Households with hard floors, rugs and low furniture want their floors vacuumed and washed every day without touching dirty water. They need a robot vacuum and mop that drives under sofas, washes right up to the skirting and under kitchen plinths, keeps its wet parts off rugs, and doesn't fall down stairs. It works with a cleaning station that already exists.

We mould and assemble small household appliances. Our tools may have slides but no unscrewing cores, and assembly is by hand with electric screwdrivers.

The station fixes these places, measured from the body's centre at floor level:
- two charging contacts in the rear, 24 mm to each side and 44 mm up (16.8 V, 2 A, briefly 10 A)
- water filler in the rear, on the centre line, 68 mm up
- drain underneath, 139 mm back and 73 mm left
- dust port underneath, 26 × 29 mm, 29 mm back and 51.5 mm left

| Target | Value |
|---|---|
| Volume | 200,000 a year |
| Factory cost without station | at most €190 |
| Length, width, turning circle | at most 390 mm |
| Height | at most 110 mm |
| Mass, empty | at most 6 kg |
| Payload | 0.3 kg of dust and water |
| Dust; clean water | at least 200 ml; 90 ml |
| Supply | 14.4 V, 165 W at full power |
| Suction, sealed | 27 kPa |
| Speed | at least 0.3 m/s |
| Washing beyond the robot's side | at least 15 mm |
| Unwashed strip at a wall | at most 12 mm |
| Wet parts above the floor on rugs | at least 10 mm |
| Door thresholds | 15 mm |
| Safety | IEC 60335-2-2 |

**Design reasoning**

Axes: x forward, y left, z up from the floor between the wheels.

**Under the sofa, up to the skirting**

1. **Loads.** I allow 5.45 kg, and 0.3 kg of payload makes 5.75 kg, or 56 N. At a threshold one wheel may carry all of it, so each axle must bear 56 N.

2. **A flat roof at 98 mm.** A lidar turret sees all round, but its head alone is 14.3 mm high: 98 + 14.3 = 112 mm, over the limit. The lidar therefore looks out through a slot in the bumper. It sees only about 100° to each side, so the robot must turn to see behind itself.

3. **A roller that slides out.** Turning pads carry their dirt around; a roller can be rinsed and scraped on every turn. A roller fixed inside the outline can never wash beyond the side. This one, 45 mm across with 258 mm of pile, slides 59 mm on two 4 mm rods. Fully out, its pile ends 16.5 mm beyond the body. A spring between rack and carriage gives way by 24 mm when it meets a wall.

4. **A level lift.** Hinging the mop at one end would leave that end near the rug. A lead screw lifts the whole bridge by 15 mm. Its 0.7 mm pitch on M4 holds without current. Run down, the nut presses the bridge through a spring, and the mop follows the floor by 3 mm each way. The bridge is die cast, as it carries rods, guide bushes and slide motor in one stiff piece. Even if one rod carried all of the mop's 10 N in the middle of its 131 mm span, it would see 10 × 131 / 4 / 6.3 = 52 MPa.

5. **A cover under the wet roller.** Once the mop is in and up, a shell turns 125° beneath it. Its lowest edge is then 22.5 + 15 − 25.9 = 11.6 mm above the floor.

**Dirty water that meets no pump**

6. An air pump presses clean water to 32 jets in pulses of 10 kPa. The spray line has its own valve, shut up to 20 kPa, so these pulses can't open it. A stainless scraper wrings the pile into a tray. Pumping that water directly would put grit into a pump. Instead, the second pump draws air from the waste tank, which sucks the water up. The rise of about 70 mm needs only 0.7 kPa.

**Grip, brushes and suction**

7. **Wheels.** A brushless motor in each wheel would save gears but add drivers; the cost aim decides for brushed motors. Three spur stages (42/12 × 48/12 × 48/12 = 56) fill a trailing arm of 55.5 mm. At 5,500 rpm the 76 mm wheel runs at 0.39 m/s. The arm swings 32°, and the wheel drops 30 mm.

8. **Main brush.** Its chamber floats on a pivot, 2 mm down to 8 mm up, and a cam lifts it. A rubber bellows joins it to the bin.

9. **Side brush.** A spring holds its arm out; furniture pushes it in by up to 31°. I leave out a lift to save a drive.

10. **Air.** The fan sits beside the bin in a silicone boot. The bin drops in from above, and two pins under it hold it against its seals.

11. **Balance.** The mop and both tanks lie behind the wheels. Ten steel plates at the front left, about 0.48 kg, help to keep the caster down.

| Axis | Needed | Rated |
|---|---|---|
| Wheel, 370 motor | 0.21 N·m each, with drag at a fifth of the weight | 0.42 N·m; 4.3 W of 6 W |
| Main brush, 7.5:1 | 0.1 N·m at 1,333 rpm = 14 W | 0.1 N·m; 17 W motor |
| Side brush | 0.04 N·m at 200 rpm = 0.8 W | 0.04 N·m; 2 W motor |
| Mop roller | 10 N × 0.8 × 22.5 mm = 0.18 N·m of floor friction, plus the scraper | 0.4 N·m; 10 W of 12 W |
| Mop lift | about 10 N | 30 N at 10 mm/s |
| Mop slide | 10.2 N with the cushion fully pressed | 11 N, 22 N peak |
| Brush cam | about 4 N × 7.3 mm = 0.03 N·m | 0.1 N·m |
| Mop cover | its own small weight | 0.15 N·m |

Wheels, main brush and caster wheel turn on ball bearings or steel pins. The roller runs on polymer bushes, as it is wet.

**Current and hoses to a moving mop**

12. A pack of 14.4 V and 4 Ah lies low between brush and caster. Full power draws 165 / 14.4 = 11.5 A, behind a 15 A fuse. Every lead but the camera's ends in a keyed plug on one board. Plugs of one series and pin count carry their supply on the same pins. Two hoses and the mop's leads hang in bows, long enough for the whole slide and lift.

13. **Bought:** mainly motors, fan, pumps, valves, lidar, camera, sensors, battery, bearings, bushes, pins, screws and filter. Cam, slide and mop cover share one type of small gear motor, for cost.

**Making**

- Covers, chassis, housings and tanks: moulded PC-ABS, mostly 2 to 3 mm thick with 0.6° of draft. Slides form side openings. Tanks are welded to their lids.
- Wheel arms, hubs and gear cases: moulded PA6-GF30, for stiff bearing seats.
- Gears: moulded acetal. In the fast brush train, at the rack and at the mop cover, nylon runs against acetal.
- Lift nut: moulded acetal, then tapped, as our tools can't unscrew.
- Bin and windows: moulded PC.
- Tyres: TPU, moulded over the hubs.
- Boot, bellows, brush strips and pump cradles: pressed silicone or EPDM.
- Pile, flaps and foam seals: die cut, flat.
- Axles and caster stem: cold headed, which suits turned shapes at this volume.
- Scraper, straps, contacts and weights: stamped.
- Bridge: die-cast A380, with bush and rod seats drilled and reamed. Drive dog: die-cast zinc.

**Assembly**

1. Cliff and carpet sensors, battery socket and dock receiver into the chassis.
2. Lift motor, guide pins, bridge, then the mop carriage with three screws.
3. Tanks, pumps and caster.
4. Brush chamber, wheel modules and side brush arm.
5. Fan, weights, sensors, windows and main board.
6. Bumper with its springs, then the upper shell. Its leads have loops, so they plug in while it is held 80 mm up.
7. Battery and covers from below.
8. Last, what the owner takes out: brush, side brush head, roller, bin and top cover.

The brush cover has two latches, the roller comes out behind a snap-on cap, and one screw holds the side brush. The battery needs the bottom cover off, six screws.

**Check**

- Volume: to be tested; the processes suit 200,000 a year, but the hand assembly isn't timed yet.
- Cost: not costed; to be priced against €190 before release. Brushed wheel motors, shared gear motors and the missing side brush lift serve it.
- Plan: length and width met with the mop parked, 351 and 353 mm of 390 mm. Turning circle met, bristles apart: the side brush's axis lies 173 mm from the centre and its stiff bristle holders end 21 mm from that axis, so it is 2 × (173 + 21) = 388 mm. Holders that end 30 mm from the axis would make it 406 mm. The bristles stand 50 mm free, to reach 63 mm from the axis all the same; how they sweep corners must be tested. With that brush pushed fully in, the circle is 359 mm. With the mop out it misses, at about 455 mm: the controller must slide the mop in before a turn, and the buyer must be asked if that will do.
- Height: met, 98 mm of 110 mm.
- Mass: not shown; 5.45 kg is an allowance, to be weighed against 6 kg.
- Payload: 0.3 kg; to be tested with a full clean tank and a wet, lifted mop, the worst case for the caster.
- Dust and water: met, about 250 ml and 110 ml, of 200 and 90 ml needed. The waste tank holds only 95 ml, so at least 15 ml must stay on the floor; to be measured.
- Supply: met, 14.4 V and 165 W. The pack then lasts 57.6 / 165 h = 21 minutes; long runs need lower suction.
- Suction: the fan is rated at 27 kPa, with nothing left for leaks, so a stronger one may be needed; with bin and seals, to be tested.
- Speed: met, 0.39 m/s (least 0.3).
- Washing beyond the side: met, 16.5 mm (least 15). Under plinths it needs 57 mm of height.
- Strip at a wall: met, 9.5 mm with cap and button (most 12).
- Wet parts on rugs: met, 11.6 mm (least 10).
- Thresholds: not shown; 15 mm is more than the caster's radius of 13.5 mm. The underside, 12 mm up, lifts it by only 3 mm, so it needs a larger wheel. One drive wheel under 56 N would need 56 N × 30 mm = 1.7 N·m, over its 1 N·m peak; the other's push must be worked out.
- Stairs: four cliff sensors; to be tested. None lies behind the wheels, so reversing needs a rear one or a retraced path.
- Safety: to be tested.
- Station: places met; contacts 24 mm aside and 44 mm up, filler 68 mm up, drain at 139 and 73 mm, dust port 26 × 29 mm at 29 and 51.5 mm. Charging at 10 A: to be tested.
- Dirty water: the station drains it, but the tray's strainer is rinsed by hand; to be put to the buyer.

Other weak spots: the side brush stays down on rugs and may need a lift, neither brush drive has any reserve in rated torque (loads to be measured), the slide motor has little reserve at full cushion and may need a softer spring, and the pull that frees the mop cap is uncertain (estimates run from 3 to 15 N), so its hook must be tested first.

design.py (build123d, millimetres) builds the pieces and their assembly, and ends with product, the parts list, where each made piece names the folder of its shop programs. Its other words: bodies: what moves as one, the first standing still; joins: how the copies of a body hold; joints: a tree, each at 0 in the pose drawn; stops: copies that meet at the end of a range; couples: gears, screws, belts and cables; followers: pushed along until they touch; rolls: how it runs on the floor; springs: their two ends; cables: drawn only; order: each copy with the way it comes from, and how far; show: about six seconds of the product at work; along: threaded on before the wire is fixed; limbs: a latch, tab or flap that bends as part of its piece; yearly: how many are made in a year; spec: the ratings, loads, sizes and flows of such a product; drives: what moves each axis; tools: tool points with their payload. Part 1 of 5:

FILE: design.py
"""Robot vacuum with a sliding roller mop."""

from functools import cache
from math import acos, atan2, cos, degrees, hypot, pi, radians, sin, tan

from build123d import *


# Moulding
DRAFT, SHELL, WALL, RIB = 0.6, 3.0, 2.0, 1.8
PILOT, PASS, HEAD_ROOM, BOSS = 2.3, 3.2, 6.6, 6.2  # for 2.9 thread-forming screws
SMALL_PILOT, SMALL_PASS, SMALL_BOSS = 1.75, 2.5, 4.8  # for 2.2 thread-forming screws
BACKLASH = 0.06  # taken off each tooth

# Body: heights above the floor, and radii
UNDER, SKIRT_FOOT, FLOOR, SEAM, POST_TOP, CEILING, TOP = 12, 18.5, 20, 78, 85.5, 92, 98
DECK, ROOF = FLOOR + SHELL, CEILING + SHELL
FRONT_R, REAR_R, LID_R, COVER_R = 166.5, 174.5, 162, 165
INNER_R, FLOOR_R = FRONT_R - 3, REAR_R - SHELL - 0.4
SHOULDER_X, SHOULDER_SLOPE, SHOULDER_R = -7, 33, 16  # where the rear wall steps in behind the bumper
FRONT_FLAT_R, REAR_FLAT_R = 130, 150  # the underside rises from here to the rim
GRILLE_X, GRILLE_Z, GRILLE_PITCH, GRILLE_SLOTS = (-44, -21), 35, 3.2, 14
COVER_SCREWS = [(141, 38), (141, -38), (81, -86), (-30.5, 142.5), (-30.5, -142.5)]
REAR_SCREWS = [(-124.5, 107), (-124.5, -107)]
COVER_SHORT_SCREWS, REAR_SHORT_SCREWS = [(65, 107)], [(-149, 20), (-149, -20)]
COVER_SEAT, SHORT_SEAT = 18, 15.5
SHELL_SCREWS = [(110, 40), (110, -40), (86, 129), (-40, 153), (-40, -153), (-127.5, -47), (-127.5, 0)]
HOOD_SCREW = (92, -124)
MAGNETS, MAGNET_Z = [(x, y) for x in (-102, 102) for y in (-102, 102)], 93.3
SPEAKER_X, SPEAKER_Y, SPEAKER_Z, SPEAKER_RIB = -29, 156.5, 57, 76  # on a rib behind the left grille
REAR_WALLS, REAR_SILL = [(105.5, 116), (138.2, 170.2), (191.5, 221.8)], 31
DECK_RIBS = [((-49, 73), (-36, 73), 80), ((-20, 73), (-8, 73), 80), ((-9, 73), (-9, 92.5), 70), ((-49, 95), (-40, 95), 70), ((-49, 153), (-44, 153), 82), ((-49, -153), (-44, -153), 82), ((-38, SPEAKER_Y), (-11, SPEAKER_Y), SPEAKER_RIB), ((-24, -155), (-10, -161), 76),
             ((-73.3, 145), (-73.3, 152), 84), ((-120, 112), (-126, 112), 84), ((-120, -112), (-126, -112), 84), ((-120, 30), (-166, 30), 80), ((-120, -47), (-124, -47), 82), ((-120, 0), (-124, 0), 82),
             ((-120, -68), (-123, -68), 40), ((-120, 18), (-123, 18), 40), ((99, 40), (106, 40), 60), ((99, 20), (112, 20), 42), ((99, -20), (112, -20), 42), ((126.5, 27), (126.2, 32), 42), ((126.5, -27), (126.2, -32), 42),
             ((149, 20), (152.5, 23.5), 42), ((149, -20), (152.5, -23.5), 42), ((135, 69), (146.5, 74.7), 61), ((135, -69), (146.5, -74.7), 61), ((76.5, 112), (76.5, 128), 74), ((76, -95), (95, -95), 74),
             *(((SPEAKER_X + x, SPEAKER_Y), (SPEAKER_X + x, SPEAKER_Y + 5), SPEAKER_Z - 12.7) for x in (-7, 7))]  # ends and height; the last two seat the speaker
SPRUE, LID_SPRUE = (-22, 12), (-8, 0)
RIB_PITCH = 24
BUTTON_X, SPOKE, SPOKE_W = 104, 38, 8

# Bumper and the windows behind it
BUMPER_R, BUMPER_Z, BUMPER_ARC, BUMPER_TRAVEL = 176.5, (22, 94), 88, 3
SLOT_Z, SLOT_Y, SLOT_POST_Y, WINDOW_Z, WINDOW_Y = (58.5, 74.5), (149.5, 142), 81, 32, (74, 60)
TAB_Y, TAB_Z, TAB_END, PEG_X, TAB_SLOT_END = 62, SEAM + 1.4, 121, 132.5, 150
LEDGES = [(-6, 6), (13, 21), (62, 68), (80, 86), (-86, -80), (-70, -64), (-21, -13)]
NOTCH_RIM, SLOT_RAMP = (2, 0.7), (163, 37, 5)  # width and depth, round the side brush notch; distance, direction and width, at the lidar slot's ends
LIDAR_SILL, LIDAR_ARC, FASCIA_SILL, FASCIA_Y, FASCIA_T = 62, 52, 30, 68, 2.4
WINDOW_RIBS = (-50, -30, 30, 50)  # the lidar window is set against them
EDGE_SILL, EDGE_ARC, EDGE_FRAME = 32, (-85.5, -71), 25  # the last: the slope of its frame in the bumper
NOZZLE_X, NOZZLE_Y, NOZZLE_Z = 150, 52, 45
JET_D, JET_LEAN, JET_TURN, JET_START = 0.9, 15, 49, 1.1  # the jets lean in and down, and cross on the floor 230 ahead of the bumper

# Sensors
CLIFFS = [(150, -50, 72), (151, 41, 105), (77, 136, 150), (74.6, -141, -45)]  # place and direction
CLIFF_L, CLIFF_W, CLIFF_Z, CLIFF_SEAT, CLIFF_BEZEL = 16, 9, 15.5, FLOOR + 0.8, (22, 16)
CARPET, CARPET_D = (123, -51), 15
LIDAR_X, LIDAR_Z, LIDAR_EAR = 126, 52, 35
CAMERA_X, CAMERA_Z, CAMERA_EAR = 154, 43, 25
EDGE_ANGLE, EDGE_R, EDGE_Z, EDGE_EAR = -81, 158.5, 38, 13
DOCK_EYE, DOCK_EYE_SIZE = (-168.4, 0, REAR_SILL - 2), (4.4, 16, 9)  # the receiver of the station's beacon, in the rear wall

# Wheels
WHEEL_D, TYRE_W, WHEEL_Y, RIM_R, TREAD_BLOCKS, WIDE_ROW = 76, 24, 116, 31, 20, 14.5
AXLE_Z = WHEEL_D / 2
WHEEL_STAGES = [(0.5, 12, 42), (0.6, 12, 48), (0.8, 12, 48)]  # module, pinion, wheel: 56 to 1
WHEEL_SPANS = [m * (a + b) / 2 for m, a, b in WHEEL_STAGES]
ARM_L, ARM_Y, ARM_TILT, ARM_DEPTH, ARM_R, NOSE_R, ARM_SWING = sum(WHEEL_SPANS), 129, -2, 13.5, 24, 15.3, 32
ARM_PINS = [ARM_L - WHEEL_SPANS[0], WHEEL_SPANS[2]]
ARM_SCREWS = [(15, 19), (15, -19), (48, 13.3), (48, -13.3)]
PIVOT_X, PIVOT_Z = ARM_L * cos(radians(ARM_TILT)), AXLE_Z + ARM_L * sin(radians(ARM_TILT))
LEVER_L, LEVER_LEAN, SPRING_Y, ANCHOR_X = 35, ARM_SWING / 2, 136, -20
LEVER_X, LEVER_Z = PIVOT_X + LEVER_L * sin(radians(LEVER_LEAN)), PIVOT_Z + LEVER_L * cos(radians(LEVER_LEAN))
WELL_X, WELL_Y = (-42.5, -25, 46.2, 71.7), (101.8, 132, 149.3)
HOUSING_SCREWS, HOUSING_EAR = [(-40.5, 139), (78, 106), (-1, 156)], 31
DROP_SWITCH, DROP_SIZE, DROP_PLUNGER, DROP_TRAVEL = (37.5, 144.6), (12.8, 5.8, 6.5), (-3.8, 1.8), 1  # its face; the plunger's place and height
DROP_LUG, DROP_LUG_Z = (33.6, 6.5), (11, 17)  # along and behind the lever; it presses the switch in the last 1.5 of the wheel's drop
CASTER_X, CASTER_WELL, CASTER_TRAIL, CASTER_D, CASTER_ROOF = 130, 52, 10, 27, 40
ROLLER_X, ROLLER_Z, ROLLER_D, ROLLER_L = -153, 14.6, 10, 17

# Main brush; its pieces lie about the brush's axis
BRUSH_X, BRUSH_Z, BRUSH_R, CORE_R, BRUSH_Y, STRIPS, STRIP_TWIST = 40, 21, 21, 12, (-81, 69), 6, 170
FRAME_X, FRAME_Y, FRAME_Z, SOLE_Z, SOLE_Y = (-45.5, 25.5), 97, -7, -14, (-96, 81.5)
TUNNEL_R, TUNNEL_Y, MOUTH_X = 22, (-83, 71), (-18, 17)
CHIMNEY_X, CHIMNEY_Y, CHIMNEY_Z, SPOUT_Z = (-24, -6), (-23, 31), 51, (29, 47)
GUIDE_X, GUIDE_Z, GUIDE_D, GUIDE_YS = -36, -12.5, 9, (-78, -13, 42)  # they carry it over carpet and thresholds; on a hard floor it floats on its blades
LATCH_X, LATCH_YS, LATCH_L, LATCH_W = -38, (-48, 70), 19, 10
LATCH_T, LATCH_LEGS, LATCH_TOP, LATCH_SPRING_W, CATCH = 1.2, (-6.4, 0), 1.2, 8, 0.8  # outer faces of its two legs, from the pocket's middle
HOOK_X, HOOK_YS, HOOK_W, HOOK_Z = 17.6, (-90, 77), 5, 3  # the brush cover's front catches
LIFT_PIVOT, BRUSH_LIFT = (-32, 29), (-1.6, 6.4)  # at the brush, from 2 into the floor to 8 above it
BRUSH_MODULE, BRUSH_TEETH = 0.6, (12, 36, 12, 30)  # 7.5 to 1, through an idler
BRUSH_IDLER = BRUSH_MODULE * BRUSH_TEETH[3]
BRUSH_STEP = BRUSH_IDLER + BRUSH_MODULE * (BRUSH_TEETH[2] + BRUSH_TEETH[3]) / 2
BRUSH_MOTOR = BRUSH_STEP + BRUSH_MODULE * (BRUSH_TEETH[0] + BRUSH_TEETH[1]) / 2
CASE_Y, CASE_LEAN, CASE_DEPTH, CASE_SCREWS = 77, 110, 11.5, [(20, 15.2), (20, -15.2), (61.5, 0)]
CASE_LUGS, CASE_LUG_Z, CASE_LUG_T = [(8, 66), (18, 66)], 30, 2.4
CAM_X, CAM_Y, CAM_Z, CAM_R, CAM_THROW, CAM_TURN = 77, -58, 42, 11, 7.3, 67.5  # turned so far from its lowest place
CAM_STOP, FINGER_T = (CAM_X - 3.7, CAM_Y + CAM_R + 1.08), 3  # the cam meets one rib at both ends of its half turn
GEAR_BUSH = (2.04, 4.04, 4)

# Side brush; the recess lies in a frame that points at it, r outward and t along the rim
SIDE_ANGLE, SIDE_PIVOT, SIDE_HEADING, SIDE_SWING = -45, (138, 17), -30, 31
SIDE_MODULE, SIDE_TEETH, IDLER_TEETH = 0.8, 14, 18
SIDE_IDLERS = [SIDE_MODULE * (SIDE_TEETH + IDLER_TEETH) / 2, SIDE_MODULE * (SIDE_TEETH + 3 * IDLER_TEETH) / 2]
SIDE_L, SIDE_ARM_Z, SIDE_ROOF, SIDE_PEG, SIDE_ANCHOR = sum(SIDE_IDLERS), 37, 47.5, 20, (156, 33)
LOBE_R, LOBE_T, LOBE_D, DISH_R, DISH_T, DISH_Z = 158, 18, 32, 125, 53, 16
RECESS_SCREWS = [(142, -33), (142, 37)]
HUB_D, HUB_Z, HUB_RIBS = 25, (17, 36.5), 7
TUFTS = [((10, -13.5), -134), ((2, -11), -141)]  # root and direction; their holders stay inside the turning circle
TUFT_Z, TUFT_L, TUFT_D, TUFT_ROOT, TUFT_DIP, TUFT_BEND = 11.8, 59, 2.5, 9, 14, 10  # free, their ends would lie 4 below the floor

# Mop; its pieces lie about the roller's axis, y from the outer face
MOP_X, MOP_Y, MOP_D, MOP_L, PILE, PILE_Y = -88, -199, 45, 280.5, 5, (9, 267)
MOP_Z, MOP_TUBE_R, MOP_TUBE_WALL = MOP_D / 2, MOP_D / 2 - PILE, 1.5
HOOD_X, HOOD_Z, HOOD_REAR_Z, HOOD_CORNER, BEVEL_X, BEVEL = (-27.5, 34), (-11.5, 31.5), -7, 22, -17, 30
SLIDE, MOP_LIFT, COVER_TURN = (-3, 56), 15, 125
MOP_FLOAT, MOP_CUSHION = 3, 24  # with its nut run down, the mop follows the floor so far up and down; a wall pushes it in so far
BAY_X, BAY_END, BAY_ROOF, BAY_OPEN = (-117.5, -51.5), 143, POST_TOP - SHELL, (-124, 36)
SHIELD_R, SHIELD_ARC, SHIELD_Y = (23.3, 24.7), (90, 200), (9.4, 270)
SHIELD_MODULE, SHIELD_TEETH, SHIELD_PINION, SHIELD_MOTOR_Y = 0.8, 50, 30, 265
SHIELD_MOTOR_Z = SHIELD_MODULE * (SHIELD_TEETH + SHIELD_PINION) / 2
RINSE_X, RINSE_Y, RINSE_SPLITS, RINSE_HOLE, LANE, LANE_PITCH, LANE_DEPTH = 9.3, (14, 264), 5, 0.8, 1, 2, 1.5  # split five times: 32 holes
SCRAPER_X, SCRAPER_Z, SCRAPER_T, SCRAPER_Y = (20.6, 25, 30.7), 4, 0.8, (12, 264)  # its edge, 1.6 deep in the pile, its back and the end of its tabs
SCRAPER_TABS, SCRAPER_TAB, SCRAPER_SCREW_X, TRAY_FINGERS = (24, 78, 150, 206, 257), 10, 28.2, (50, 128)
TRAY_X, TRAY_Z, TRAY_Y, TRAY_BARBS, TRAY_RIBS = (23.2, 31.7), (-11, 3), (19, 266), (90, 170, 245), range(97, 220, 20)
RINSE_INLET, WASTE_PIPE = (RINSE_X + RINSE_SPLITS * LANE_PITCH, 227), (27.5, 234)
RINSE_PINS = [(RINSE_X + 7, y) for y in (RINSE_Y[0] + 4, RINSE_Y[1] - 4)]
STRAINER, STRAINER_Z = (6.6, 50, 4), TRAY_Z[0] + 2.2
PIPE_FOOT = STRAINER_Z + STRAINER[2] - 1
SLEEVE_Y, SLEEVE_SEAT, SLEEVE_EARS = (200, MOP_L - WALL), MOP_L, [(18.5, -7.5), (14, 14), (-9, 17.9)]
ROD_XS, ROD_Z, SADDLE_Y, SADDLE_SCREWS = (-14, 30), 36.5, (88, 160), [(24, 100), (24, 134), (4.2, 115)]
RACK_X, RACK_Z, RACK_MODULE, RACK_PINION, PINION_Y = (-9, -4), 36.5, 0.8, 20, -46
SADDLE_POST, RACK_FORK = 5, 16
FORK_Y = (SADDLE_Y[1] - SADDLE_POST - RACK_FORK, SADDLE_Y[1] - SADDLE_POST)
PINION_Z, SLIDE_MOTOR_X = MOP_Z + RACK_Z + RACK_MODULE * RACK_PINION / 2, MOP_X + RACK_X[1] + 2.5
BRIDGE_Y, BRIDGE_Z = (MOP_Y + SADDLE_Y[0] + SLIDE[0], MOP_Y + SADDLE_Y[1] + SLIDE[1]), 63.5
RODS = [(MOP_X + x, MOP_Z + ROD_Z) for x in ROD_XS]
GUIDE_PINS, SLEEVE_Z, LIFT_SCREW, LIFT_Z, LIFT_PITCH = [(-126, -68), (-126, 18)], (44, 76), (-127, -25), 54, 0.7
NUT_D, NUT_FLATS, NUT_Z, NUT_SEAT = 7.6, 6.2, (BRIDGE_Z - 2.2, 75.2, 76.4), BRIDGE_Z + 1.5  # its foot and its flange; its spring's seat in the bridge
STRAP_SPAN, STRAP_BACK = 9.3, 14  # screws of the small gear motors

# Air, water and power
BIN_X, BIN_Y, BIN_Z = (-47.5, 3.5), (-36, 70.5), (28, 90)  # 250 ml
BIN_MIDDLE = (sum(BIN_X) / 2, sum(BIN_Y) / 2)
PORT_X, PORT_Y = (-42, -16), (37, 66)
BIN_PINS = [(-36, -12), (-18, 25)]  # they hold the bin against its two seals and the suction
FAN_X, FAN_Y, FAN_Z, FAN_D, FAN_L, FAN_SCREWS = -20.5, -40, 60, 48, 52, [(-24, -52), (-24, -78)]
TANK_Z, CLEAN_X, CLEAN_Y, WASTE_X, WASTE_Y = 82, -137, (-70, 26), -121.5, (33, 102)  # 110 and 95 ml
CLEAN_R, WASTE_R, FILL_Z, TANK_WALL = 166, 167, 68, 1.9
CLEAN_SCREWS, WASTE_SCREWS = [(-145, -50), (-145, 6)], [(-134, 46), (-129, 88)]
CLEAN_PORTS, WASTE_PORTS, FLOAT = [(-145, -52), (-150, -8), (-150, 10)], [(-138, 62), (-131, 87)], (-148, 46)  # air, spray, rinse; from the tray, to the pump
VENT = (-155, -25)  # under a patch that passes a little air and holds water
DRAIN_PORT, DRAIN = (-136, 73), (-139, 73)
PUMPS, PUMP_D, PUMP_L = [(-132, -85), (-28, 82.5), (90.5, 114)], 16, 44  # air, waste, spray
CONTACT_Y, CONTACT_Z, CONTACT_X, CONTACT_W, CONTACT_H = 24, 44, -171.8, 9, 22
CONTACT_T, CONTACT_BEND, CONTACT_NECK, CONTACT_LEG = 0.4, 0.8, 2.2, (6.04, 5)
BATTERY_X, BATTERY_Y, BATTERY_Z = (70.7, 97.5), (-38, 94), (16, 59)  # its bay
WEIGHT_SCREWS, WEIGHT_T, WEIGHT_PLATES = [(116, 57), (116, 93)], 4, 10
WEIGHT_CORNERS, WEIGHT_HOLE = [(103, 46, 3), (124, 46, 4), (132, 66, 8), (132, 92, 8), (112, 114, 4), (103, 114, 3)], 9
WEIGHT_TOP = DECK + WEIGHT_T * WEIGHT_PLATES
BOARD_X, BOARD_Y, BOARD_Z, BOARD_T = (44, 97), (-82, 96), 68, 1.6
BOARD_SCREWS, BOARD_POST = [(75, -32), (92, 8), (75, 48), (92, 88)], (84, -77)
KEY_BOARD_X, KEY_BOARD_Y, KEY_BOARD_Z, KEY_SCREW_Y = (-18, 14), 34, 85.5, 28  # from the button
KEY_HEIGHT, KEY_ARM = 2.4, 1.2  # the button's plunger over the key board, and its spring arm
POWER_KEY, RESET_KEY, BUMP_SENSOR_X = (-11, 16), (-11, -16), 117

# Sockets of the main board
REAR_PLUGS = {"charge": 87, "waste pump": 77, "cover": 66.5, "slide": 55, "mop": 41, "brush": 28, "lift": 16, "float": 4, "dock": -8, "air pump": -20, "speaker": -36, "fan": -58}
FRONT_PLUGS = {"spray pump": 78.5, "left cliff": 70, "vision": 43, "left bumper": 32, "front left cliff": 23, "lidar": -2, "keys": -13, "front right cliff": -23.5, "carpet": -32.5, "right bumper": -41.5, "cam": -52,
               "side brush": -62, "right cliff": -71}
PLUGS = {**{name: (BOARD_X[0] + 6, y) for name, y in REAR_PLUGS.items()}, **{name: (BOARD_X[1] - 4.2, y) for name, y in FRONT_PLUGS.items()},
         "battery": (88, 56), "thermistor": (85.5, 49.2), "left wheel": (76, 91.5), "right wheel": (56, -77.5), "edge": (72, -77.5)}
KEY_PLUG = (-8, 0)

# Springs: outside, wire and fitted length
WHEEL_SPRING, BUMPER_SPRING, SIDE_SPRING = (7.5, 1, round(LEVER_X - 3.3 - ANCHOR_X, 1)), (5.4, 0.45, round(TAB_SLOT_END - PEG_X - 2.1, 1)), (5.2, 0.6, 22.5)
FLOAT_SPRING, CUSHION_SPRING = (9.6, 0.55, NUT_Z[1] - NUT_SEAT), (5.6, 0.55, FORK_Y[0] - SADDLE_Y[0] - SADDLE_POST)

# Cable ways; the plugs pass through them
CLIFF_HOLES, CLIFF_HOLE = [(150, -50), (151, 43), (78, 135), (77.6, -142)], 6.8
BATTERY_HOLE, SOCKET_TOP, MOP_HOLE, LIFT_HOLE = (84, 68), 5, (-72, 84), (-127, -11)
HOSE_SLOT = (-106, 58)  # over the middle of the stroke of the mop's two elbows


# Sketches

def polar(r, angle, centre=(0, 0)):
    return centre[0] + r * cos(radians(angle)), centre[1] + r * sin(radians(angle))


def face_of(edges):
    face = Face(Wire(edges))
    return face if face.normal_at().Z > 0 else -face


def chained(runs):
    """A face from runs of one point (a corner) or three (an arc), joined by lines."""
    edges = []
    for run, after in zip(runs, runs[1:] + runs[:1]):
        if len(run) == 3:
            edges.append(Edge.make_three_point_arc(*run))
        if (Vector(run[-1]) - Vector(after[0])).length > 1e-6:
            edges.append(Edge.make_line(run[-1], after[0]))
    return face_of(edges)


def outline(*corners):
    """A polygon of corners (x, y) or (x, y, radius)."""
    spots, runs = [Vector(*c[:2]) for c in corners], []
    for k, (spot, corner) in enumerate(zip(spots, corners)):
        if len(corner) == 2 or not corner[2]:
            runs.append([spot])
            continue
        back, on = (spots[k - 1] - spot).normalized(), (spots[(k + 1) % len(spots)] - spot).normalized()
        half, r = acos(back.dot(on)) / 2, corner[2]
        runs.append([spot + back * (r / tan(half)), spot + (back + on).normalized() * (r / sin(half) - r), spot + on * (r / tan(half))])
    return chained(runs)


def panel(xs, ys, r=0, grow=0):
    (x0, x1), (y0, y1) = (min(xs) - grow, max(xs) + grow), (min(ys) - grow, max(ys) + grow)
    return outline((x0, y0, r), (x1, y0, r), (x1, y1, r), (x0, y1, r))


def plate(length, width, at=(0, 0), r=0, angle=0):
    return panel((-length / 2, length / 2), (-width / 2, width / 2), r).moved(Location((*at, 0), angle))


def disc(d, at=(0, 0)):
    return Face(Wire.make_circle(d / 2, Plane((*at, 0), x_dir=(0.6, 0.8, 0), z_dir=(0, 0, 1))))


def discs(d, places):
    return [disc(d, at) for at in places]


def hexagon(flats):
    return outline(*(polar(flats / 2 / cos(pi / 6), 60 * k) for k in range(6)))


def sector(r0, r1, a0, a1):
    return chained([[polar(r1, a) for a in (a0, (a0 + a1) / 2, a1)], [polar(r0, a) for a in (a1, (a0 + a1) / 2, a0)]])


def wrap(*circles):
    """The outline round circles (x, y, radius), anticlockwise."""
    normals = [degrees(atan2(b[1] - a[1], b[0] - a[0]) - acos((a[2] - b[2]) / hypot(b[0] - a[0], b[1] - a[1]))) for a, b in zip(circles, circles[1:] + circles[:1])]
    return chained([[polar(c[2], normals[k - 1] + (normals[k] - normals[k - 1]) % 360 * f, c) for f in (0, 0.5, 1)] for k, c in enumerate(circles)])


def slot(a, b, width):
    return wrap((*a, width / 2), (*b, width / 2))


def notch(at, d, toward):
    """A round seat that opens, slightly flared, toward a point."""
    return wrap((*at, d / 2), (*toward, d / 2 + 0.02 * hypot(toward[0] - at[0], toward[1] - at[1])))


def both(a, b):
    return (a & b).faces()[0]


def merged(first, *more):
    return first.fuse(*more).clean().faces()[0]


def less(first, *more):
    return max(first.cut(*more).faces(), key=lambda f: f.area)


def flatted(d, across):
    return less(disc(d), panel((across - d / 2, d), (-d, d)))


def spokes(length, width):
    """The three-spoke outline of the button."""
    return outline(*(c for a in (60, 180, 300) for c in ((*polar(width / 2 / sin(pi / 3), a - 60), 3), *((*polar(width / 2, a + s, polar(length, a)), width / 3) for s in (-90, 90)))))


def teeth(module, count, shift=0, phase=0):
    """Involute teeth, 20 degrees; at phase 0 a tooth lies on x, at 0.5 a gap."""
    pitch = module * count / 2
    base, tip, root = pitch * cos(radians(20)), pitch + module * (1 + shift), pitch - module * (1.25 - shift)
    involute = lambda r: tan(acos(base / r)) - acos(base / r)
    half = lambda r: degrees((module * (pi / 2 + 2 * shift * tan(radians(20))) - BACKLASH) / (2 * pitch) + involute(pitch) - involute(r))
    start, runs = max(base, root) if base > root + 0.08 else max(base + 0.001, root), []
    flank = (start, (start + tip) / 2, tip)
    for k in range(count):
        a = (k + phase) * 360 / count
        foot = lambda side: [[polar(root, a + side * half(start))]] if start > root + 0.08 else []
        runs += [*foot(-1), [polar(r, a - half(r)) for r in flank], [polar(r, a + half(r)) for r in flank[::-1]], *foot(1)]
    return chained(runs)


# Features. A sketch lies in x, y (along z), in x, z (along y) or in y, z (along x).

def level(along, at):
    return {"z": Plane.XY.offset(at), "y": Plane.XZ.offset(-at), "x": Plane.YZ.offset(at)}[along]


def prism(sketch, start, end, draft=DRAFT, along="z"):
    """An extrusion that narrows by its draft from start to end."""
    way = (level(along, end).origin - level(along, start).origin)
    solid = Solid.extrude(level(along, start) * sketch, way)
    sides = [f for f in solid.faces() if abs(f.normal_at().dot(way.normalized())) < 0.5]
    return solid.draft(sides, Plane(level(along, start).origin, z_dir=way), draft) if draft else solid


def pad(sketches, start, end, draft=DRAFT, along="z", mode=Mode.ADD):
    add([prism(s, start, end, draft, along) for s in (sketches if isinstance(sketches, list) else [sketches])], mode=mode)


def pocket(sketches, start, end, draft=DRAFT, along="z"):
    pad(sketches, start, end, draft, along, Mode.SUBTRACT)


def cut(*solids):
    add(list(solids), mode=Mode.SUBTRACT)


def common(a, b):
    return (a & b).solids()[0]


def turned(*profile, at=(0, 0), along="z", arc=None):
    """A profile of (radius, height) corners, or a sketch, revolved about an axis."""
    section = Plane.XZ * (profile[0] if len(profile) == 1 else outline(*profile))
    solid = Solid.revolve(section, arc[1] - arc[0] if arc else 360, Axis.Z).rotate(Axis.Z, arc[0] if arc else 53)
    return solid.moved({"z": Location((*at, 0)), "y": Location((at[0], 0, at[1]), (-90, 0, 0)), "x": Location((0, *at), (0, 90, 0))}[along])


def pilots(places, mouth, depth, d=PILOT, along="z"):
    """Cored holes for thread-forming screws, with a lead-in; depth is signed."""
    way, r, lean = (1 if depth > 0 else -1), d / 2, abs(depth) * tan(radians(DRAFT))
    cut(*(turned((0, mouth - way * 0.01), (r + 0.35, mouth - way * 0.01), (r + 0.02, mouth + way * 0.4), (r + 0.02 - lean, mouth + depth), (0, mouth + depth), at=at, along=along) for at in places))


def bosses(places, foot, top, depth=None, d=BOSS, pilot=PILOT):
    pad(discs(d + 2 * abs(top - foot) * tan(radians(DRAFT)), places), foot, top)
    pilots(places, top, (depth or abs(top - foot)) * (1 if foot > top else -1), pilot)


def posts(places, foot, top):
    """Tall screw posts, cored from underneath."""
    pad(discs(7.4 + 2 * (top - foot) * tan(radians(1)), places), foot - 1, top, 1)
    pocket(discs(4.3 + 2 * (top - foot - 8) * tan(radians(1)), places), foot - SHELL - 0.1, top - 10.5, 1)
    pilots(places, top, -9)


def hook(face, way, root, catch, thick, barb, ramp=0):
    """The section of an upright snap hook; way is the side of its barb, and ramp how far the barb's underside rises, to let go under a pull."""
    lean = (catch - root) * tan(radians(1))
    corners = (-thick - 0.2, root), (-lean, root), (0, catch), (barb, catch + ramp), (barb, catch + ramp + 0.4), (-0.2, catch + ramp + 2.4), (-thick, catch + ramp + 2.4)
    return outline(*((face + way * u, z) for u, z in corners))


def ring_recess(r0, r1, face, floor):
    """Cores a wheel out to its web."""
    lean = abs(floor - face) * tan(radians(2))
    cut(turned((r0, face), (r1, face), (r1 - lean, floor), (r0 + lean, floor)))


def sides(places):
    return [(x, s * y) for s in (1, -1) for x, y in places]


def other_side(shape):
    return shape.mirror(Plane.XZ)


SIDE = Rot(0, 0, SIDE_ANGLE)


def from_side(r, t):
    return polar(t, SIDE_ANGLE + 90, polar(r, SIDE_ANGLE))


# Body

def plan(front, rear, inset=0):
    """The body from above: a smaller arc behind the bumper, a larger one at the rear."""
    heading, turn = 180 - SHOULDER_SLOPE, SHOULDER_SLOPE + 3
    corner = polar(inset / cos(radians(turn / 2)), heading + 90 + turn / 2, polar(12, heading, (SHOULDER_X, FRONT_R)))
    side = [polar(-24, heading, corner), (*corner, SHOULDER_R - inset), polar(200, heading + turn, corner)]
    return merged(disc(2 * front), both(disc(2 * rear), outline(*side, *((c[0], -c[1], *c[2:]) for c in side[::-1]))))


def floor_plan(front):
    return merged(both(disc(2 * front), panel((SHOULDER_X + 0.3, 200), (-200, 200))), plan(INNER_R, FLOOR_R, SHELL + 0.4))


def well(grow=0):
    """The left wheel's well."""
    x, y = WELL_X, WELL_Y
    shape = outline((x[0] - grow, y[0] - grow), (x[3] + grow, y[0] - grow), (x[3] + grow, y[2] + grow), (x[1] - grow, y[2] + grow), (x[1] - grow, y[1] + grow), (x[0] - grow, y[1] + grow))
    return both(shape, disc(2 * (INNER_R - 2.1 + grow * 0.8)))


def side_room(grow=0):
    """The room of the side arm, open toward the rim."""
    r = LOBE_D / 2 + 2.5 + grow
    return wrap((*SIDE_PIVOT, 13.5 + grow), (LOBE_R, -LOBE_T, r), (200, -LOBE_T, r), (200, LOBE_T, r), (LOBE_R, LOBE_T, r)).moved(SIDE)


def bay(grow=0):
    return panel(BAY_X, (-200, BAY_END), 0, grow)


@cache
def make_chassis():
    pivot, anchor = from_side(*SIDE_PIVOT), from_side(*SIDE_ANCHOR)
    recess_screws = [from_side(*at) for at in RECESS_SCREWS]
    straps = [(CAM_X + STRAP_BACK, CAM_Y + s * STRAP_SPAN) for s in (1, -1)]
    ears = [polar(s * EDGE_EAR, EDGE_ANGLE + 90, polar(EDGE_R, EDGE_ANGLE)) for s in (1, -1)]
    window_ribs = [(polar(INNER_R - 3, a), polar(INNER_R - 0.55, a), LIDAR_SILL + 2.5) for a in WINDOW_RIBS]
    cam_ribs = [(polar(2.4, 180, CAM_STOP), polar(2.4, 0, CAM_STOP), CAM_Z + 10), (CAM_STOP, (CAM_STOP[0], BATTERY_Y[0] - 1.6), CAM_Z + 10)]
    with BuildPart() as chassis:
        pad(floor_plan(FRONT_R + 0.03), FLOOR, DECK, 0)
        pad(both(sector(INNER_R, FRONT_R, -100, 100), panel((SHOULDER_X + 0.3, 200), (-200, 200))), DECK, SEAM)
        pad([sector(FRONT_R - 1, FRONT_R + 6, *arc) for arc in LEDGES], FLOOR, BUMPER_Z[0] - 0.1, 0)
        pad([sector(r, r + 1.6, *LEDGES[0]) for r in (FRONT_R + 1.2, FRONT_R + 4)], FLOOR, FLOOR - 1.2, 0)
        # window notches in the front wall
        pocket(sector(150, 180, -LIDAR_ARC, LIDAR_ARC), SEAM + 1, LIDAR_SILL)
        pocket(panel((140, 180), (-FASCIA_Y - 0.4, FASCIA_Y + 0.4)), LIDAR_SILL + 1, FASCIA_SILL)
        pocket(sector(150, 180, *EDGE_ARC), SEAM + 1, EDGE_SILL)
        # rear walls and ribs
        pad([sector(FLOOR_R - 3.7, FLOOR_R - 0.7, *arc) for arc in REAR_WALLS], DECK, POST_TOP)
        pad(sector(FLOOR_R - 3.5, FLOOR_R - 0.9, REAR_WALLS[1][1] - 0.5, REAR_WALLS[2][0] + 0.5), DECK, REAR_SILL)
        pocket(plate(8, DOCK_EYE_SIZE[1] + 0.2, DOCK_EYE[:2]), REAR_SILL + 1, DOCK_EYE[2])
        for a, b, top in [*DECK_RIBS, *window_ribs, *cam_ribs]:
            pad(slot(a, b, RIB + 2 * (top - DECK) * tan(radians(DRAFT))), DECK, top)
        # hoods over mop, side arm, caster, battery and lift motor
        pad(both(bay(SHELL), disc(2 * FLOOR_R - 1.4)), DECK, POST_TOP)
        pad(both(side_room(SHELL), disc(2 * INNER_R + 3)), DECK, SIDE_ROOF + SHELL)
        pad(disc(CASTER_WELL + 4.8, (CASTER_X, 0)), DECK, CASTER_ROOF + SHELL)
        pad(panel(BATTERY_X, BATTERY_Y, 4, 2.2), DECK, BATTERY_Z[1] + SHELL)
        pad(panel((LIFT_SCREW[0] - 7.8, BAY_X[0] - 1), (LIFT_SCREW[1] - 8.8, LIFT_SCREW[1] + 8.8), 1.5), DECK, LIFT_Z + WALL)
        pad(panel(PORT_X, PORT_Y, 3, WALL), DECK, BIN_Z[0])
        pad(disc(9, (CASTER_X, 0)), CASTER_ROOF + 1, CASTER_ROOF + 8)
        pad(discs(6.4, recess_screws), DECK, DECK + 7)
        pad(discs(BOSS + 0.2, COVER_SCREWS + REAR_SCREWS), DECK, DECK + 7)
        pocket(bay(), FLOOR - 1, BAY_ROOF)
        pocket(side_room(), FLOOR - 1, SIDE_ROOF)
        pocket(disc(CASTER_WELL, (CASTER_X, 0)), FLOOR - 1, CASTER_ROOF)
        pocket(panel(BATTERY_X, BATTERY_Y, 2), FLOOR - 1, BATTERY_Z[1])
        pocket(plate(11.2, 13.2, LIFT_SCREW, 0.8), FLOOR - 1, LIFT_Z)
        pocket(panel(PORT_X, PORT_Y, 1), FLOOR - 1, BIN_Z[0] + 1)
        # openings for the mop bridge, the wheels and the brush
        pocket(panel((BAY_X[0] + 0.2, BAY_X[1] - 0.2), BAY_OPEN), POST_TOP + 1, BAY_ROOF - 6)
        pocket(panel((BAY_X[0] - 4, BAY_X[0] + 4), (GUIDE_PINS[0][1] - 8, GUIDE_PINS[1][1] + 8)), POST_TOP + 1, BRIDGE_Z - MOP_FLOAT - 1.5)
        left = less(well(), panel((62.3, 80), (90, 118)))
        pocket([left, other_side(left), panel((BRUSH_X + FRAME_X[0] - 2, BATTERY_X[0] - 2.4), (-FRAME_Y - 2, FRAME_Y + 2), 1)], FLOOR - 1, DECK + 0.01, 0)
        for s in (1, -1):
            pocket(disc(27.7, (PIVOT_X, PIVOT_Z)), s * FRAME_Y, s * (WELL_Y[0] + 1), 0, "y")
        # rests under the trunnions of the wheel arms and the brush chamber
        pad([both(plate(2.6, 9, (PIVOT_X, s * (WELL_Y[2] + 4.6))), disc(2 * INNER_R + 3)) for s in (1, -1)], DECK, PIVOT_Z - 3.65)
        pad([plate(3, 2.4, (LIFT_PIVOT[0], s * (WELL_Y[0] - 1.3))) for s in (1, -1)], DECK, LIFT_PIVOT[1] - 2.15)
        # rest and pin seats of the bin, pump rings, cradle of the brush lift motor
        pad([panel((BIN_X[0] + 5, -11), (BIN_Y[0] + 10, BIN_Y[0] + 11.6)), *discs(8, BIN_PINS)], DECK, BIN_Z[0])
        pilots(BIN_PINS, BIN_Z[0], -5, 4.3)
        pad([less(disc(PUMP_D + 6, at), disc(PUMP_D + 2.9, at)) for at in PUMPS], DECK, DECK + 12)
        pad([plate(1.8, 2 * STRAP_SPAN - 8.5, (CAM_X + x, CAM_Y)) for x in (3, 21)], DECK, CAM_Z - 5)
        pad([plate(1.8, 8, (CAM_X + 29.05, CAM_Y))], DECK, CAM_Z - 2.5)
        bosses(straps, DECK, CAM_Z + 5, 19, 5.4, SMALL_PILOT + 0.05)
        # screw bosses and posts
        bosses(sides(HOUSING_SCREWS), DECK, HOUSING_EAR)
        bosses(BOARD_SCREWS, BATTERY_Z[1] + SHELL, BOARD_Z, 7)
        bosses([(CAMERA_X, s * CAMERA_EAR) for s in (1, -1)], DECK, CAMERA_Z)
        bosses(ears, DECK, EDGE_Z, None, SMALL_BOSS, SMALL_PILOT)
        posts(WEIGHT_SCREWS, DECK, WEIGHT_TOP - 0.3)
        posts(SHELL_SCREWS, DECK, POST_TOP)
        posts([HOOD_SCREW], SIDE_ROOF + SHELL, POST_TOP)
        posts([(LIDAR_X, s * LIDAR_EAR) for s in (1, -1)], DECK, LIDAR_Z)
        posts([BOARD_POST], DECK, BOARD_Z)
        pad(discs(8.6, GUIDE_PINS), DECK, SLEEVE_Z[0] - MOP_FLOAT)
        pocket(discs(3.96, GUIDE_PINS), SLEEVE_Z[0] + 1, SLEEVE_Z[0] - 12, 0)
        pocket(discs(4.6, GUIDE_PINS), FLOOR - 1, SLEEVE_Z[0] - 13.5)
        pad(disc(3, anchor), SIDE_ROOF + 1, SIDE_ROOF + 9)
        pilots(COVER_SCREWS + REAR_SCREWS + recess_screws, FLOOR, 8.3)
        pad(discs(SMALL_BOSS, COVER_SHORT_SCREWS + REAR_SHORT_SCREWS), FLOOR + 1, SHORT_SEAT + 1.5)
        pilots(COVER_SHORT_SCREWS + REAR_SHORT_SCREWS, SHORT_SEAT + 1.5, 5.6, SMALL_PILOT)
        pad([disc(5.2, SPRUE), *(plate(2.4, 3, (ROLLER_X, s * 12.5)) for s in (1, -1))], FLOOR + 1, ROLLER_Z + 1.55)
        # bearings and the side arm's stop slot
        pocket(disc(4.15, (CASTER_X, 0)), CASTER_ROOF - 1, CASTER_ROOF + 9, 0)
        stops = sector(SIDE_PEG - 2, SIDE_PEG + 2, SIDE_HEADING - SIDE_SWING - 4.35, SIDE_HEADING + 4.35).moved(SIDE * Pos(*SIDE_PIVOT))
        pocket([disc(23.4, pivot), stops], SIDE_ROOF - 1, SIDE_ROOF + 4, 0)
        pocket([disc(5, LIFT_SCREW), *discs(1.9, [(LIFT_SCREW[0], LIFT_SCREW[1] + s * 4.5) for s in (1, -1)])], LIFT_Z - 1, LIFT_Z + 3, 0)
        pocket([plate(CLIFF_L + 0.1, CLIFF_W + 0.1, (x, y), 1.5, a) for x, y, a in CLIFFS], FLOOR - 1, CLIFF_SEAT, 0)
        # holes for screws from below, the drain, the carpet sensor, the battery socket, the cables and the lifted mop's pinion
        pocket([*discs(PASS, FAN_SCREWS + CLEAN_SCREWS + WASTE_SCREWS), disc(13, DRAIN), disc(CARPET_D + 0.1, CARPET), *discs(CLIFF_HOLE, CLIFF_HOLES)], FLOOR - 1, DECK + 0.01, 0)
        pocket(plate(10, 9, BATTERY_HOLE, 2), BATTERY_Z[1] - 1, BATTERY_Z[1] + 4, 0)
        pocket([plate(22, 16, MOP_HOLE, 5), plate(19, 20, HOSE_SLOT, 5), plate(12, 9, (MOP_X, MOP_Y + SLIDE[1] + SHIELD_MOTOR_Y + 7.4), 2)], BAY_ROOF - 1, POST_TOP + 1, 0)
        pocket(plate(9, 5, LIFT_HOLE, 1), FLOOR - 1, DECK + 0.01, 0)
    return chassis.part


def dish(flat_r, lift=0):
    """The underside, flat in the middle and rising to the rim, filled up to the chassis."""
    rise, run, rim = 6, FLOOR_R - flat_r, FLOOR_R + 3
    bow = (rise**2 + run**2) / (2 * rise)
    height = lambda r: UNDER + lift + bow - (bow**2 - (r - flat_r) ** 2) ** 0.5
    return turned(chained([[(0, UNDER + lift)], [(r, height(r)) for r in (flat_r, (flat_r + rim) / 2, rim)], [(rim, 30)], [(0, 30)]]))


def under_cover(edge, inside, flat_r, skirts):
    """A cover of the underside with its rim, and skirts round its openings."""
    add(common(prism(edge, FLOOR, UNDER - 1), dish(flat_r)))
    cut(*common(prism(inside, FLOOR + 1, UNDER), dish(flat_r, SHELL)).cut(*(prism(s, UNDER - 1, FLOOR + 2) for s in skirts)).solids())


def screw_wells(deep, short):
    pocket(discs(HEAD_ROOM, deep), UNDER - 1, COVER_SEAT)
    pocket(discs(5.4, short), UNDER - 1, SHORT_SEAT)
    pocket(discs(5.6, short), FLOOR + 1, SHORT_SEAT + 1.5)
    pocket([*discs(PASS, deep), *discs(SMALL_PASS, short)], UNDER, FLOOR + 1, 0)


def wheel_opening(grow=0):
    x, y, g = WELL_X, WELL_Y, grow
    return outline((x[0] - g, y[0] - g), (x[2] + g, y[0] - g), (x[2] + g, 116 - g, 3), (60 + g, 121 - g, 3), (60 + g, y[2] + 0.7 + g), (-23 - g, y[2] + 0.7 + g), (-23 - g, y[1] + g), (x[0] - g, y[1] + g))


@cache
def make_bottom_cover():
    frame = lambda grow: panel((BRUSH_X + FRAME_X[0] - 1.5, BRUSH_X + FRAME_X[1] + 2), (-FRAME_Y - 1.5, FRAME_Y + 1.5), 0, grow)
    scoop = lambda grow: outline((DISH_R - grow, -DISH_T - grow, 28 + grow), (200, -DISH_T - grow), (200, DISH_T + grow), (DISH_R - grow, DISH_T + grow, 28 + grow)).moved(SIDE)
    cliffs = lambda grow: [plate(CLIFF_L + 2 * grow, CLIFF_W + 2 * grow, (x, y), 1.5 + grow, a) for x, y, a in CLIFFS]
    ribs = [*(plate(48, RIB, (-29, k * RIB_PITCH)) for k in (-3, -2, -1, 0, 1, 3.5)), *(plate(32, RIB, (116, y)) for y in (-34, 30, 30 + RIB_PITCH, 30 + 2 * RIB_PITCH)), plate(RIB, 180, (101, 22)), plate(RIB, 134, (-29, -34))]
    edge = less(floor_plan(COVER_R), panel((-200, BAY_X[1]), (-200, BAY_END)))
    inside = less(plan(COVER_R - 1.8, FLOOR_R - 1.8, SHELL + 2.2), panel((-200, BAY_X[1] + 1.8), (-200, BAY_END + 1.8)))
    with BuildPart() as cover:
        under_cover(edge, inside, FRONT_FLAT_R, [frame(2), wheel_opening(1.6), other_side(wheel_opening(1.6)), disc(CASTER_WELL + 3.4, (CASTER_X, 0)), panel(PORT_X, PORT_Y, 2, 1.7), disc(CARPET_D + 3.4, CARPET),
                                                 *cliffs(1.6)[:3], *discs(HEAD_ROOM + 3.2, COVER_SCREWS), *discs(8.6, COVER_SHORT_SCREWS), scoop(0.5), *ribs])
        # the dish round the side brush
        pocket(scoop(0), UNDER - 0.01, DISH_Z, 40)
        cut(prism(scoop(-1.6), FLOOR + 1, DISH_Z + WALL).cut(prism(cliffs(1.6)[3], UNDER, FLOOR + 2)))
        pocket(panel((137, 200), (-40, 43), 10).moved(SIDE), UNDER - 1, FLOOR + 1)
        pocket([frame(0), wheel_opening(), other_side(wheel_opening()), disc(CASTER_WELL, (CASTER_X, 0)), panel(PORT_X, PORT_Y, 1)], UNDER - 1, FLOOR + 1)
        pocket([disc(CARPET_D + 0.7, CARPET), *cliffs(0.35)], UNDER - 1, FLOOR + 1)
        screw_wells(COVER_SCREWS, COVER_SHORT_SCREWS)
        pocket(less(panel((-16, 0), (-95, -55), 4), panel((-15.2, 1), (-94.2, -55.8), 3.2)), UNDER - 1, UNDER + 0.5, 0)
        pocket(panel((-20, 0), (-30, 2), 2), UNDER - 1, UNDER + 0.6, 0)
        # bezels of the front cliff sensors, and the ramps in front of the wheels
        cut(*(prism(plate(*CLIFF_BEZEL, polar(2.2, a - 90, (x, y)), 2, a), UNDER - 1, FLOOR).cut(dish(FRONT_FLAT_R, 0.8)).solid() for x, y, a in CLIFFS[:2]))
        for s in (1, -1):
            pocket(outline((WELL_X[2] - 1, UNDER - 1), (WELL_X[2] + 22, UNDER - 1), (WELL_X[2] - 1, UNDER + 1.5)), s * (WELL_Y[0] + 0.5), s * 122, 0, "y")
    return cover.part


@cache
def make_rear_cover():
    port = lambda grow: slot((DRAIN_PORT[0] - 5, DRAIN_PORT[1]), (DRAIN_PORT[0] + 4, DRAIN_PORT[1]), 20 + 2 * grow)
    segment = lambda inset: both(disc(2 * (FLOOR_R - inset)), panel((-200, BAY_X[0] - inset), (-200, 200)))
    with BuildPart() as cover:
        under_cover(segment(0), segment(1.8), REAR_FLAT_R, [port(1.6), plate(ROLLER_D + 5.5, ROLLER_L + 5, (ROLLER_X, 0), 2), plate(6.4, 33.6, (ROLLER_X, 0)),
                                                           *(slot((x, y), (BAY_X[0] - 4, y), HEAD_ROOM + 3.2) for x, y in REAR_SCREWS), *discs(8.6, REAR_SHORT_SCREWS)])
        pocket(port(0), UNDER - 1, FLOOR - WALL, 4)
        pocket(disc(13, DRAIN), UNDER, FLOOR + 1, 0)
        pocket(plate(ROLLER_D + 2, ROLLER_L + 1.4, (ROLLER_X, 0), 1), UNDER - 1, FLOOR + 1)
        pocket(notch((ROLLER_X, ROLLER_Z), 3.04, (ROLLER_X, FLOOR + 2)), -15.1, 15.1, 0, "y")
        screw_wells(REAR_SCREWS, REAR_SHORT_SCREWS)
        # the seam beside the roller, and the bevel at the bay's left end
        pocket(slot((ROLLER_X - 3, -16.2), (ROLLER_X + 19, -16.2), 0.8), UNDER - 1, UNDER + 0.5, 0)
        pocket(outline((BAY_X[0] - 3.2, UNDER - 1), (BAY_X[0] + 1, UNDER - 1), (BAY_X[0] + 1, UNDER + 3.2)), 65, 125, 0, "y")
    return cover.part


def rear_holes():
    """For the legs of the charging contacts, the fill port and the docking receiver."""
    return [*(plate(CONTACT_W - 3, 1.4, (s * CONTACT_Y, CONTACT_Z + u * (CONTACT_H / 2 - 0.7))) for s in (1, -1) for u in (1, -1)), disc(11, (0, FILL_Z)), plate(DOCK_EYE_SIZE[1] - 1, 5, (0, DOCK_EYE[2] + 5), 2)]

def grille():
    return [panel(GRILLE_X, (z, z + GRILLE_PITCH / 2)) for z in (GRILLE_Z + k * GRILLE_PITCH for k in range(GRILLE_SLOTS))]


def latch_room(grow):
    return panel((BIN_MIDDLE[0] - 8, BIN_MIDDLE[0] + 8), (BIN_Y[0] - 2.6, BIN_Y[1] + 2.6), 1 + grow, grow)


def power_hole():
    return plate(11, 18, (BUTTON_X + POWER_KEY[0], POWER_KEY[1]), 3)


def bumper_peg(y):
    """A blade whose ramp pushes the spring off its shoulders as the shell goes on."""
    foot = TAB_Z - 5.5
    side = outline((PEG_X - 3, TOP), (PEG_X - 3, foot + 2.5), (PEG_X - 1.2, foot), (PEG_X + 0.4, foot), (PEG_X + 3, foot + 4), (PEG_X + 3, TOP))
    return common(prism(plate(4.4, 2.4, (PEG_X, y)), CEILING + 1, foot), prism(side, y - 2, y + 2, 0, "y"))


@cache
def make_upper_shell():
    lean, keys = 70 * tan(radians(DRAFT)), [(BUTTON_X, s * KEY_SCREW_Y) for s in (1, -1)]
    wells = [*SHELL_SCREWS, HOOD_SCREW]
    with BuildPart() as shell:
        add(common(turned((0, SKIRT_FOOT), (REAR_R, SKIRT_FOOT, 1), (REAR_R - lean, 90, 2), (LID_R + 2, TOP - 0.5), (LID_R + 0.6, TOP - 0.5), (LID_R + 0.5, ROOF), (0, ROOF)),
                   prism(plan(FRONT_R + 0.6, REAR_R + 2), SKIRT_FOOT - 1, TOP)))
        cut(common(turned((0, SKIRT_FOOT - 1), (REAR_R - SHELL, SKIRT_FOOT - 1), (REAR_R - SHELL - lean, 88.6), (LID_R + 4, CEILING), (0, CEILING)),
                   prism(plan(FRONT_R + 0.6 - SHELL, REAR_R, SHELL), SKIRT_FOOT - 2, TOP)))
        pocket(panel((SHOULDER_X - 0.4, 200), (-200, 200)), SKIRT_FOOT - 1, SEAM)
        # gates for the mop and for the bumper's tabs
        pocket(outline((BAY_X[0] - 0.2, 10), (BAY_X[1] + 0.2, 10), (BAY_X[1] - 0.4, 62, 2), (-78, 62), (-88, 71), (BAY_X[0] + 0.5, 71, 2)), -110, -180, 0, "y")
        pocket([panel((145, 170), (s * (TAB_Y - 7.4), s * (TAB_Y + 7.4))) for s in (1, -1)], SEAM - 1, TAB_Z + 1.5, 0)
        # grilles, charging contacts and fill port
        for s in (1, -1):
            pocket(grille(), s * 176, s * 162, 0, "y")
        pocket([plate(CONTACT_W + 0.6, CONTACT_H + 0.6, (s * CONTACT_Y, CONTACT_Z), 0.5) for s in (1, -1)], -180, CONTACT_X + CONTACT_T, 0, "x")
        pocket(rear_holes(), -180, -166, 0, "x")
        # bin collar, screw wells, magnet cups, ribs
        pad(merged(panel(BIN_X, BIN_Y, 5, 2.4), latch_room(2)), CEILING + 1, POST_TOP + 2.5)
        pad(discs(HEAD_ROOM + 3.6, wells), CEILING + 1, POST_TOP)
        pad(discs(12.6, MAGNETS), CEILING + 1, MAGNET_Z - 4.4)
        pad([panel((x, x + RIB), (-100, 100)) for x in (-114, 60)], CEILING + 1, CEILING - 1.5)
        pad([*(plate(RIB, 40, (k * RIB_PITCH + 8, s * 126)) for k in range(-2, 3) for s in (1, -1)), *(plate(106, RIB, (8, s * y)) for y in (106.5, 126, 145.5) for s in (1, -1))], CEILING + 1, WHEEL_D + 6)
        pad([*(plate(32, RIB, (141, y)) for y in (-RIB_PITCH, 0, RIB_PITCH)), plate(RIB, 96, (140, 0))], CEILING + 1, SEAM + 1)
        pocket(merged(panel(BIN_X, BIN_Y, 3.5, 0.4), latch_room(0)), ROOF + 1, POST_TOP)
        pocket(discs(HEAD_ROOM, wells), ROOF + 1, POST_TOP + WALL)
        pocket(discs(9.6, MAGNETS), ROOF + 1, MAGNET_Z)
        pocket(discs(6.1, MAGNETS), MAGNET_Z + 1, MAGNET_Z - 3, 0)
        pocket(discs(PASS, wells), POST_TOP - 1, CEILING, 0)
        # bumper pegs, seats of the mop's guide pins, bosses of the key board and the bumper sensors
        add([bumper_peg(s * TAB_Y) for s in (1, -1)])
        pad([plate(*size, at) for at in sides([(PEG_X, TAB_Y)]) for size in ((11, RIB), (RIB, 9))], CEILING + 1, TAB_Z + 3.2)
        pad(discs(8, GUIDE_PINS), CEILING + 1, SLEEVE_Z[1] + MOP_LIFT)
        pocket(discs(4.1, GUIDE_PINS), CEILING - 3, CEILING + 0.05, 0)
        for place, foot in zip(keys, (KEY_ARM, 0)):
            bosses([place], CEILING + 0.1, KEY_BOARD_Z + BOARD_T + foot, 5.7 + KEY_ARM - foot, SMALL_BOSS, SMALL_PILOT)
        bosses(sides([(BUMP_SENSOR_X + x, TAB_Y) for x in (-7, 0)]), CEILING + 0.1, CEILING - 3.5, 5.2, SMALL_BOSS, SMALL_PILOT)
        # button, and keys under the lid
        holes = [spokes(SPOKE + 0.4, SPOKE_W + 0.8).moved(Pos(BUTTON_X, 0)), power_hole(), disc(3, (BUTTON_X + RESET_KEY[0], RESET_KEY[1]))]
        pocket(holes, ROOF + 1, CEILING - 0.01, 0)
        pocket(panel((-180, 4 - LID_R), (-10, 10), 3), TOP + 1, ROOF - 1.3)  # a fingernail gets under the lid
    return shell.part


@cache
def make_top_cover():
    with BuildPart() as lid:
        add(turned((0, TOP), (LID_R - 0.6, TOP), (LID_R - 0.03, TOP - 0.5), (LID_R, ROOF), (0, ROOF)))
        pad([*discs(9, MAGNETS), disc(4.4, LID_SPRUE)], ROOF + 1, MAGNET_Z + 0.2, 0)
        pocket(discs(6.1, MAGNETS), CEILING, MAGNET_Z + 3, 0)
        pocket(spokes(SPOKE + 0.4, SPOKE_W + 0.8).moved(Pos(BUTTON_X, 0)), TOP + 1, ROOF, 0)
        pocket(power_hole(), ROOF - 1, ROOF + 1, 0)  # over the power switch's lever
    return lid.part


@cache
def make_button():
    """It springs on a thin arm, whose foot the key board's left screw clamps."""
    foot = KEY_BOARD_Z + BOARD_T
    with BuildPart() as button:
        pad(spokes(SPOKE, SPOKE_W), CEILING - 1.6, TOP)
        pocket(spokes(SPOKE - 1.5, SPOKE_W - 3), CEILING - 2, TOP - 1.5)
        pad(disc(3, (0, 0)), TOP - 1, foot + KEY_HEIGHT)
        arm = outline((3, CEILING - 0.4), (3, CEILING - 1.6), (17, CEILING - 1.6), (20, foot), (KEY_SCREW_Y, foot), (KEY_SCREW_Y, foot + KEY_ARM), (20.9, foot + KEY_ARM), (17.9, CEILING - 0.4))
        pad(arm, -5, -2, 0, "x")
        pad(plate(20, 10, (-5, KEY_SCREW_Y), 2), foot, foot + KEY_ARM, 0)
        pocket(disc(SMALL_PASS, (0, KEY_SCREW_Y)), foot - 1, foot + 2, 0)
    return button.part


@cache
def make_bumper():
    r, (foot, top), inner = BUMPER_R - 1, BUMPER_Z, BUMPER_R - 1 - SHELL
    lip = FRONT_R + BUMPER_TRAVEL
    (z0, z1), (y0, y1), post = SLOT_Z, [y - SLOT_RAMP[2] for y in SLOT_Y], SLOT_POST_Y
    with BuildPart() as bumper:
        add(turned((BUMPER_R, foot, 1), (BUMPER_R, 28), (r, 30), (r, top, 2), (lip + 1, top + 0.7), (lip + 1, top - 1.4), (inner, top - 1.9), (inner, z1 + 3.4), (lip + 0.5, z1 + 2.9), (lip + 0.5, z1 + 1.3),
                   (inner, z1 + 0.8), (inner, foot + 3.2), (lip, foot + 2.6), (lip, foot + 0.9), arc=(-BUMPER_ARC, BUMPER_ARC)))
        pad(bumper_side(), -200, 200, 0, "y", Mode.INTERSECT)
        # lidar slot with its two posts, camera window, side brush notch, edge sensor window
        middle = outline((-post + 1.2, z1), (-post + 1.2, z0), (-WINDOW_Y[0], z0, 3), (-WINDOW_Y[1], WINDOW_Z, 5), (WINDOW_Y[1], WINDOW_Z, 5), (WINDOW_Y[0], z0, 3), (post - 1.2, z0), (post - 1.2, z1))
        wings = [outline((s * (post + 1.2), z0), (s * y0, z0, 1), (s * y1, z1, 2), (s * (post + 1.2), z1)) for s in (1, -1)]
        pocket([middle, *wings, brush_notch()], BUMPER_R + 1, 70, -DRAFT, "x")
        cut(slot_ramp(1), slot_ramp(-1), notch_rim(), edge_opening())
        # tabs that guide it, hold its springs and cut the light of its sensors
        for s in (1, -1):
            add(common(prism(plate(14, 2.6, (s * TAB_Y, TAB_Z)), 168, TAB_END, along="x"), prism(disc(2 * inner + 2), SEAM - 5, top, 0)))
        pocket([tab_slot(s) for s in (1, -1)], TAB_Z - 3, TAB_Z + 3, 0)
    return bumper.part
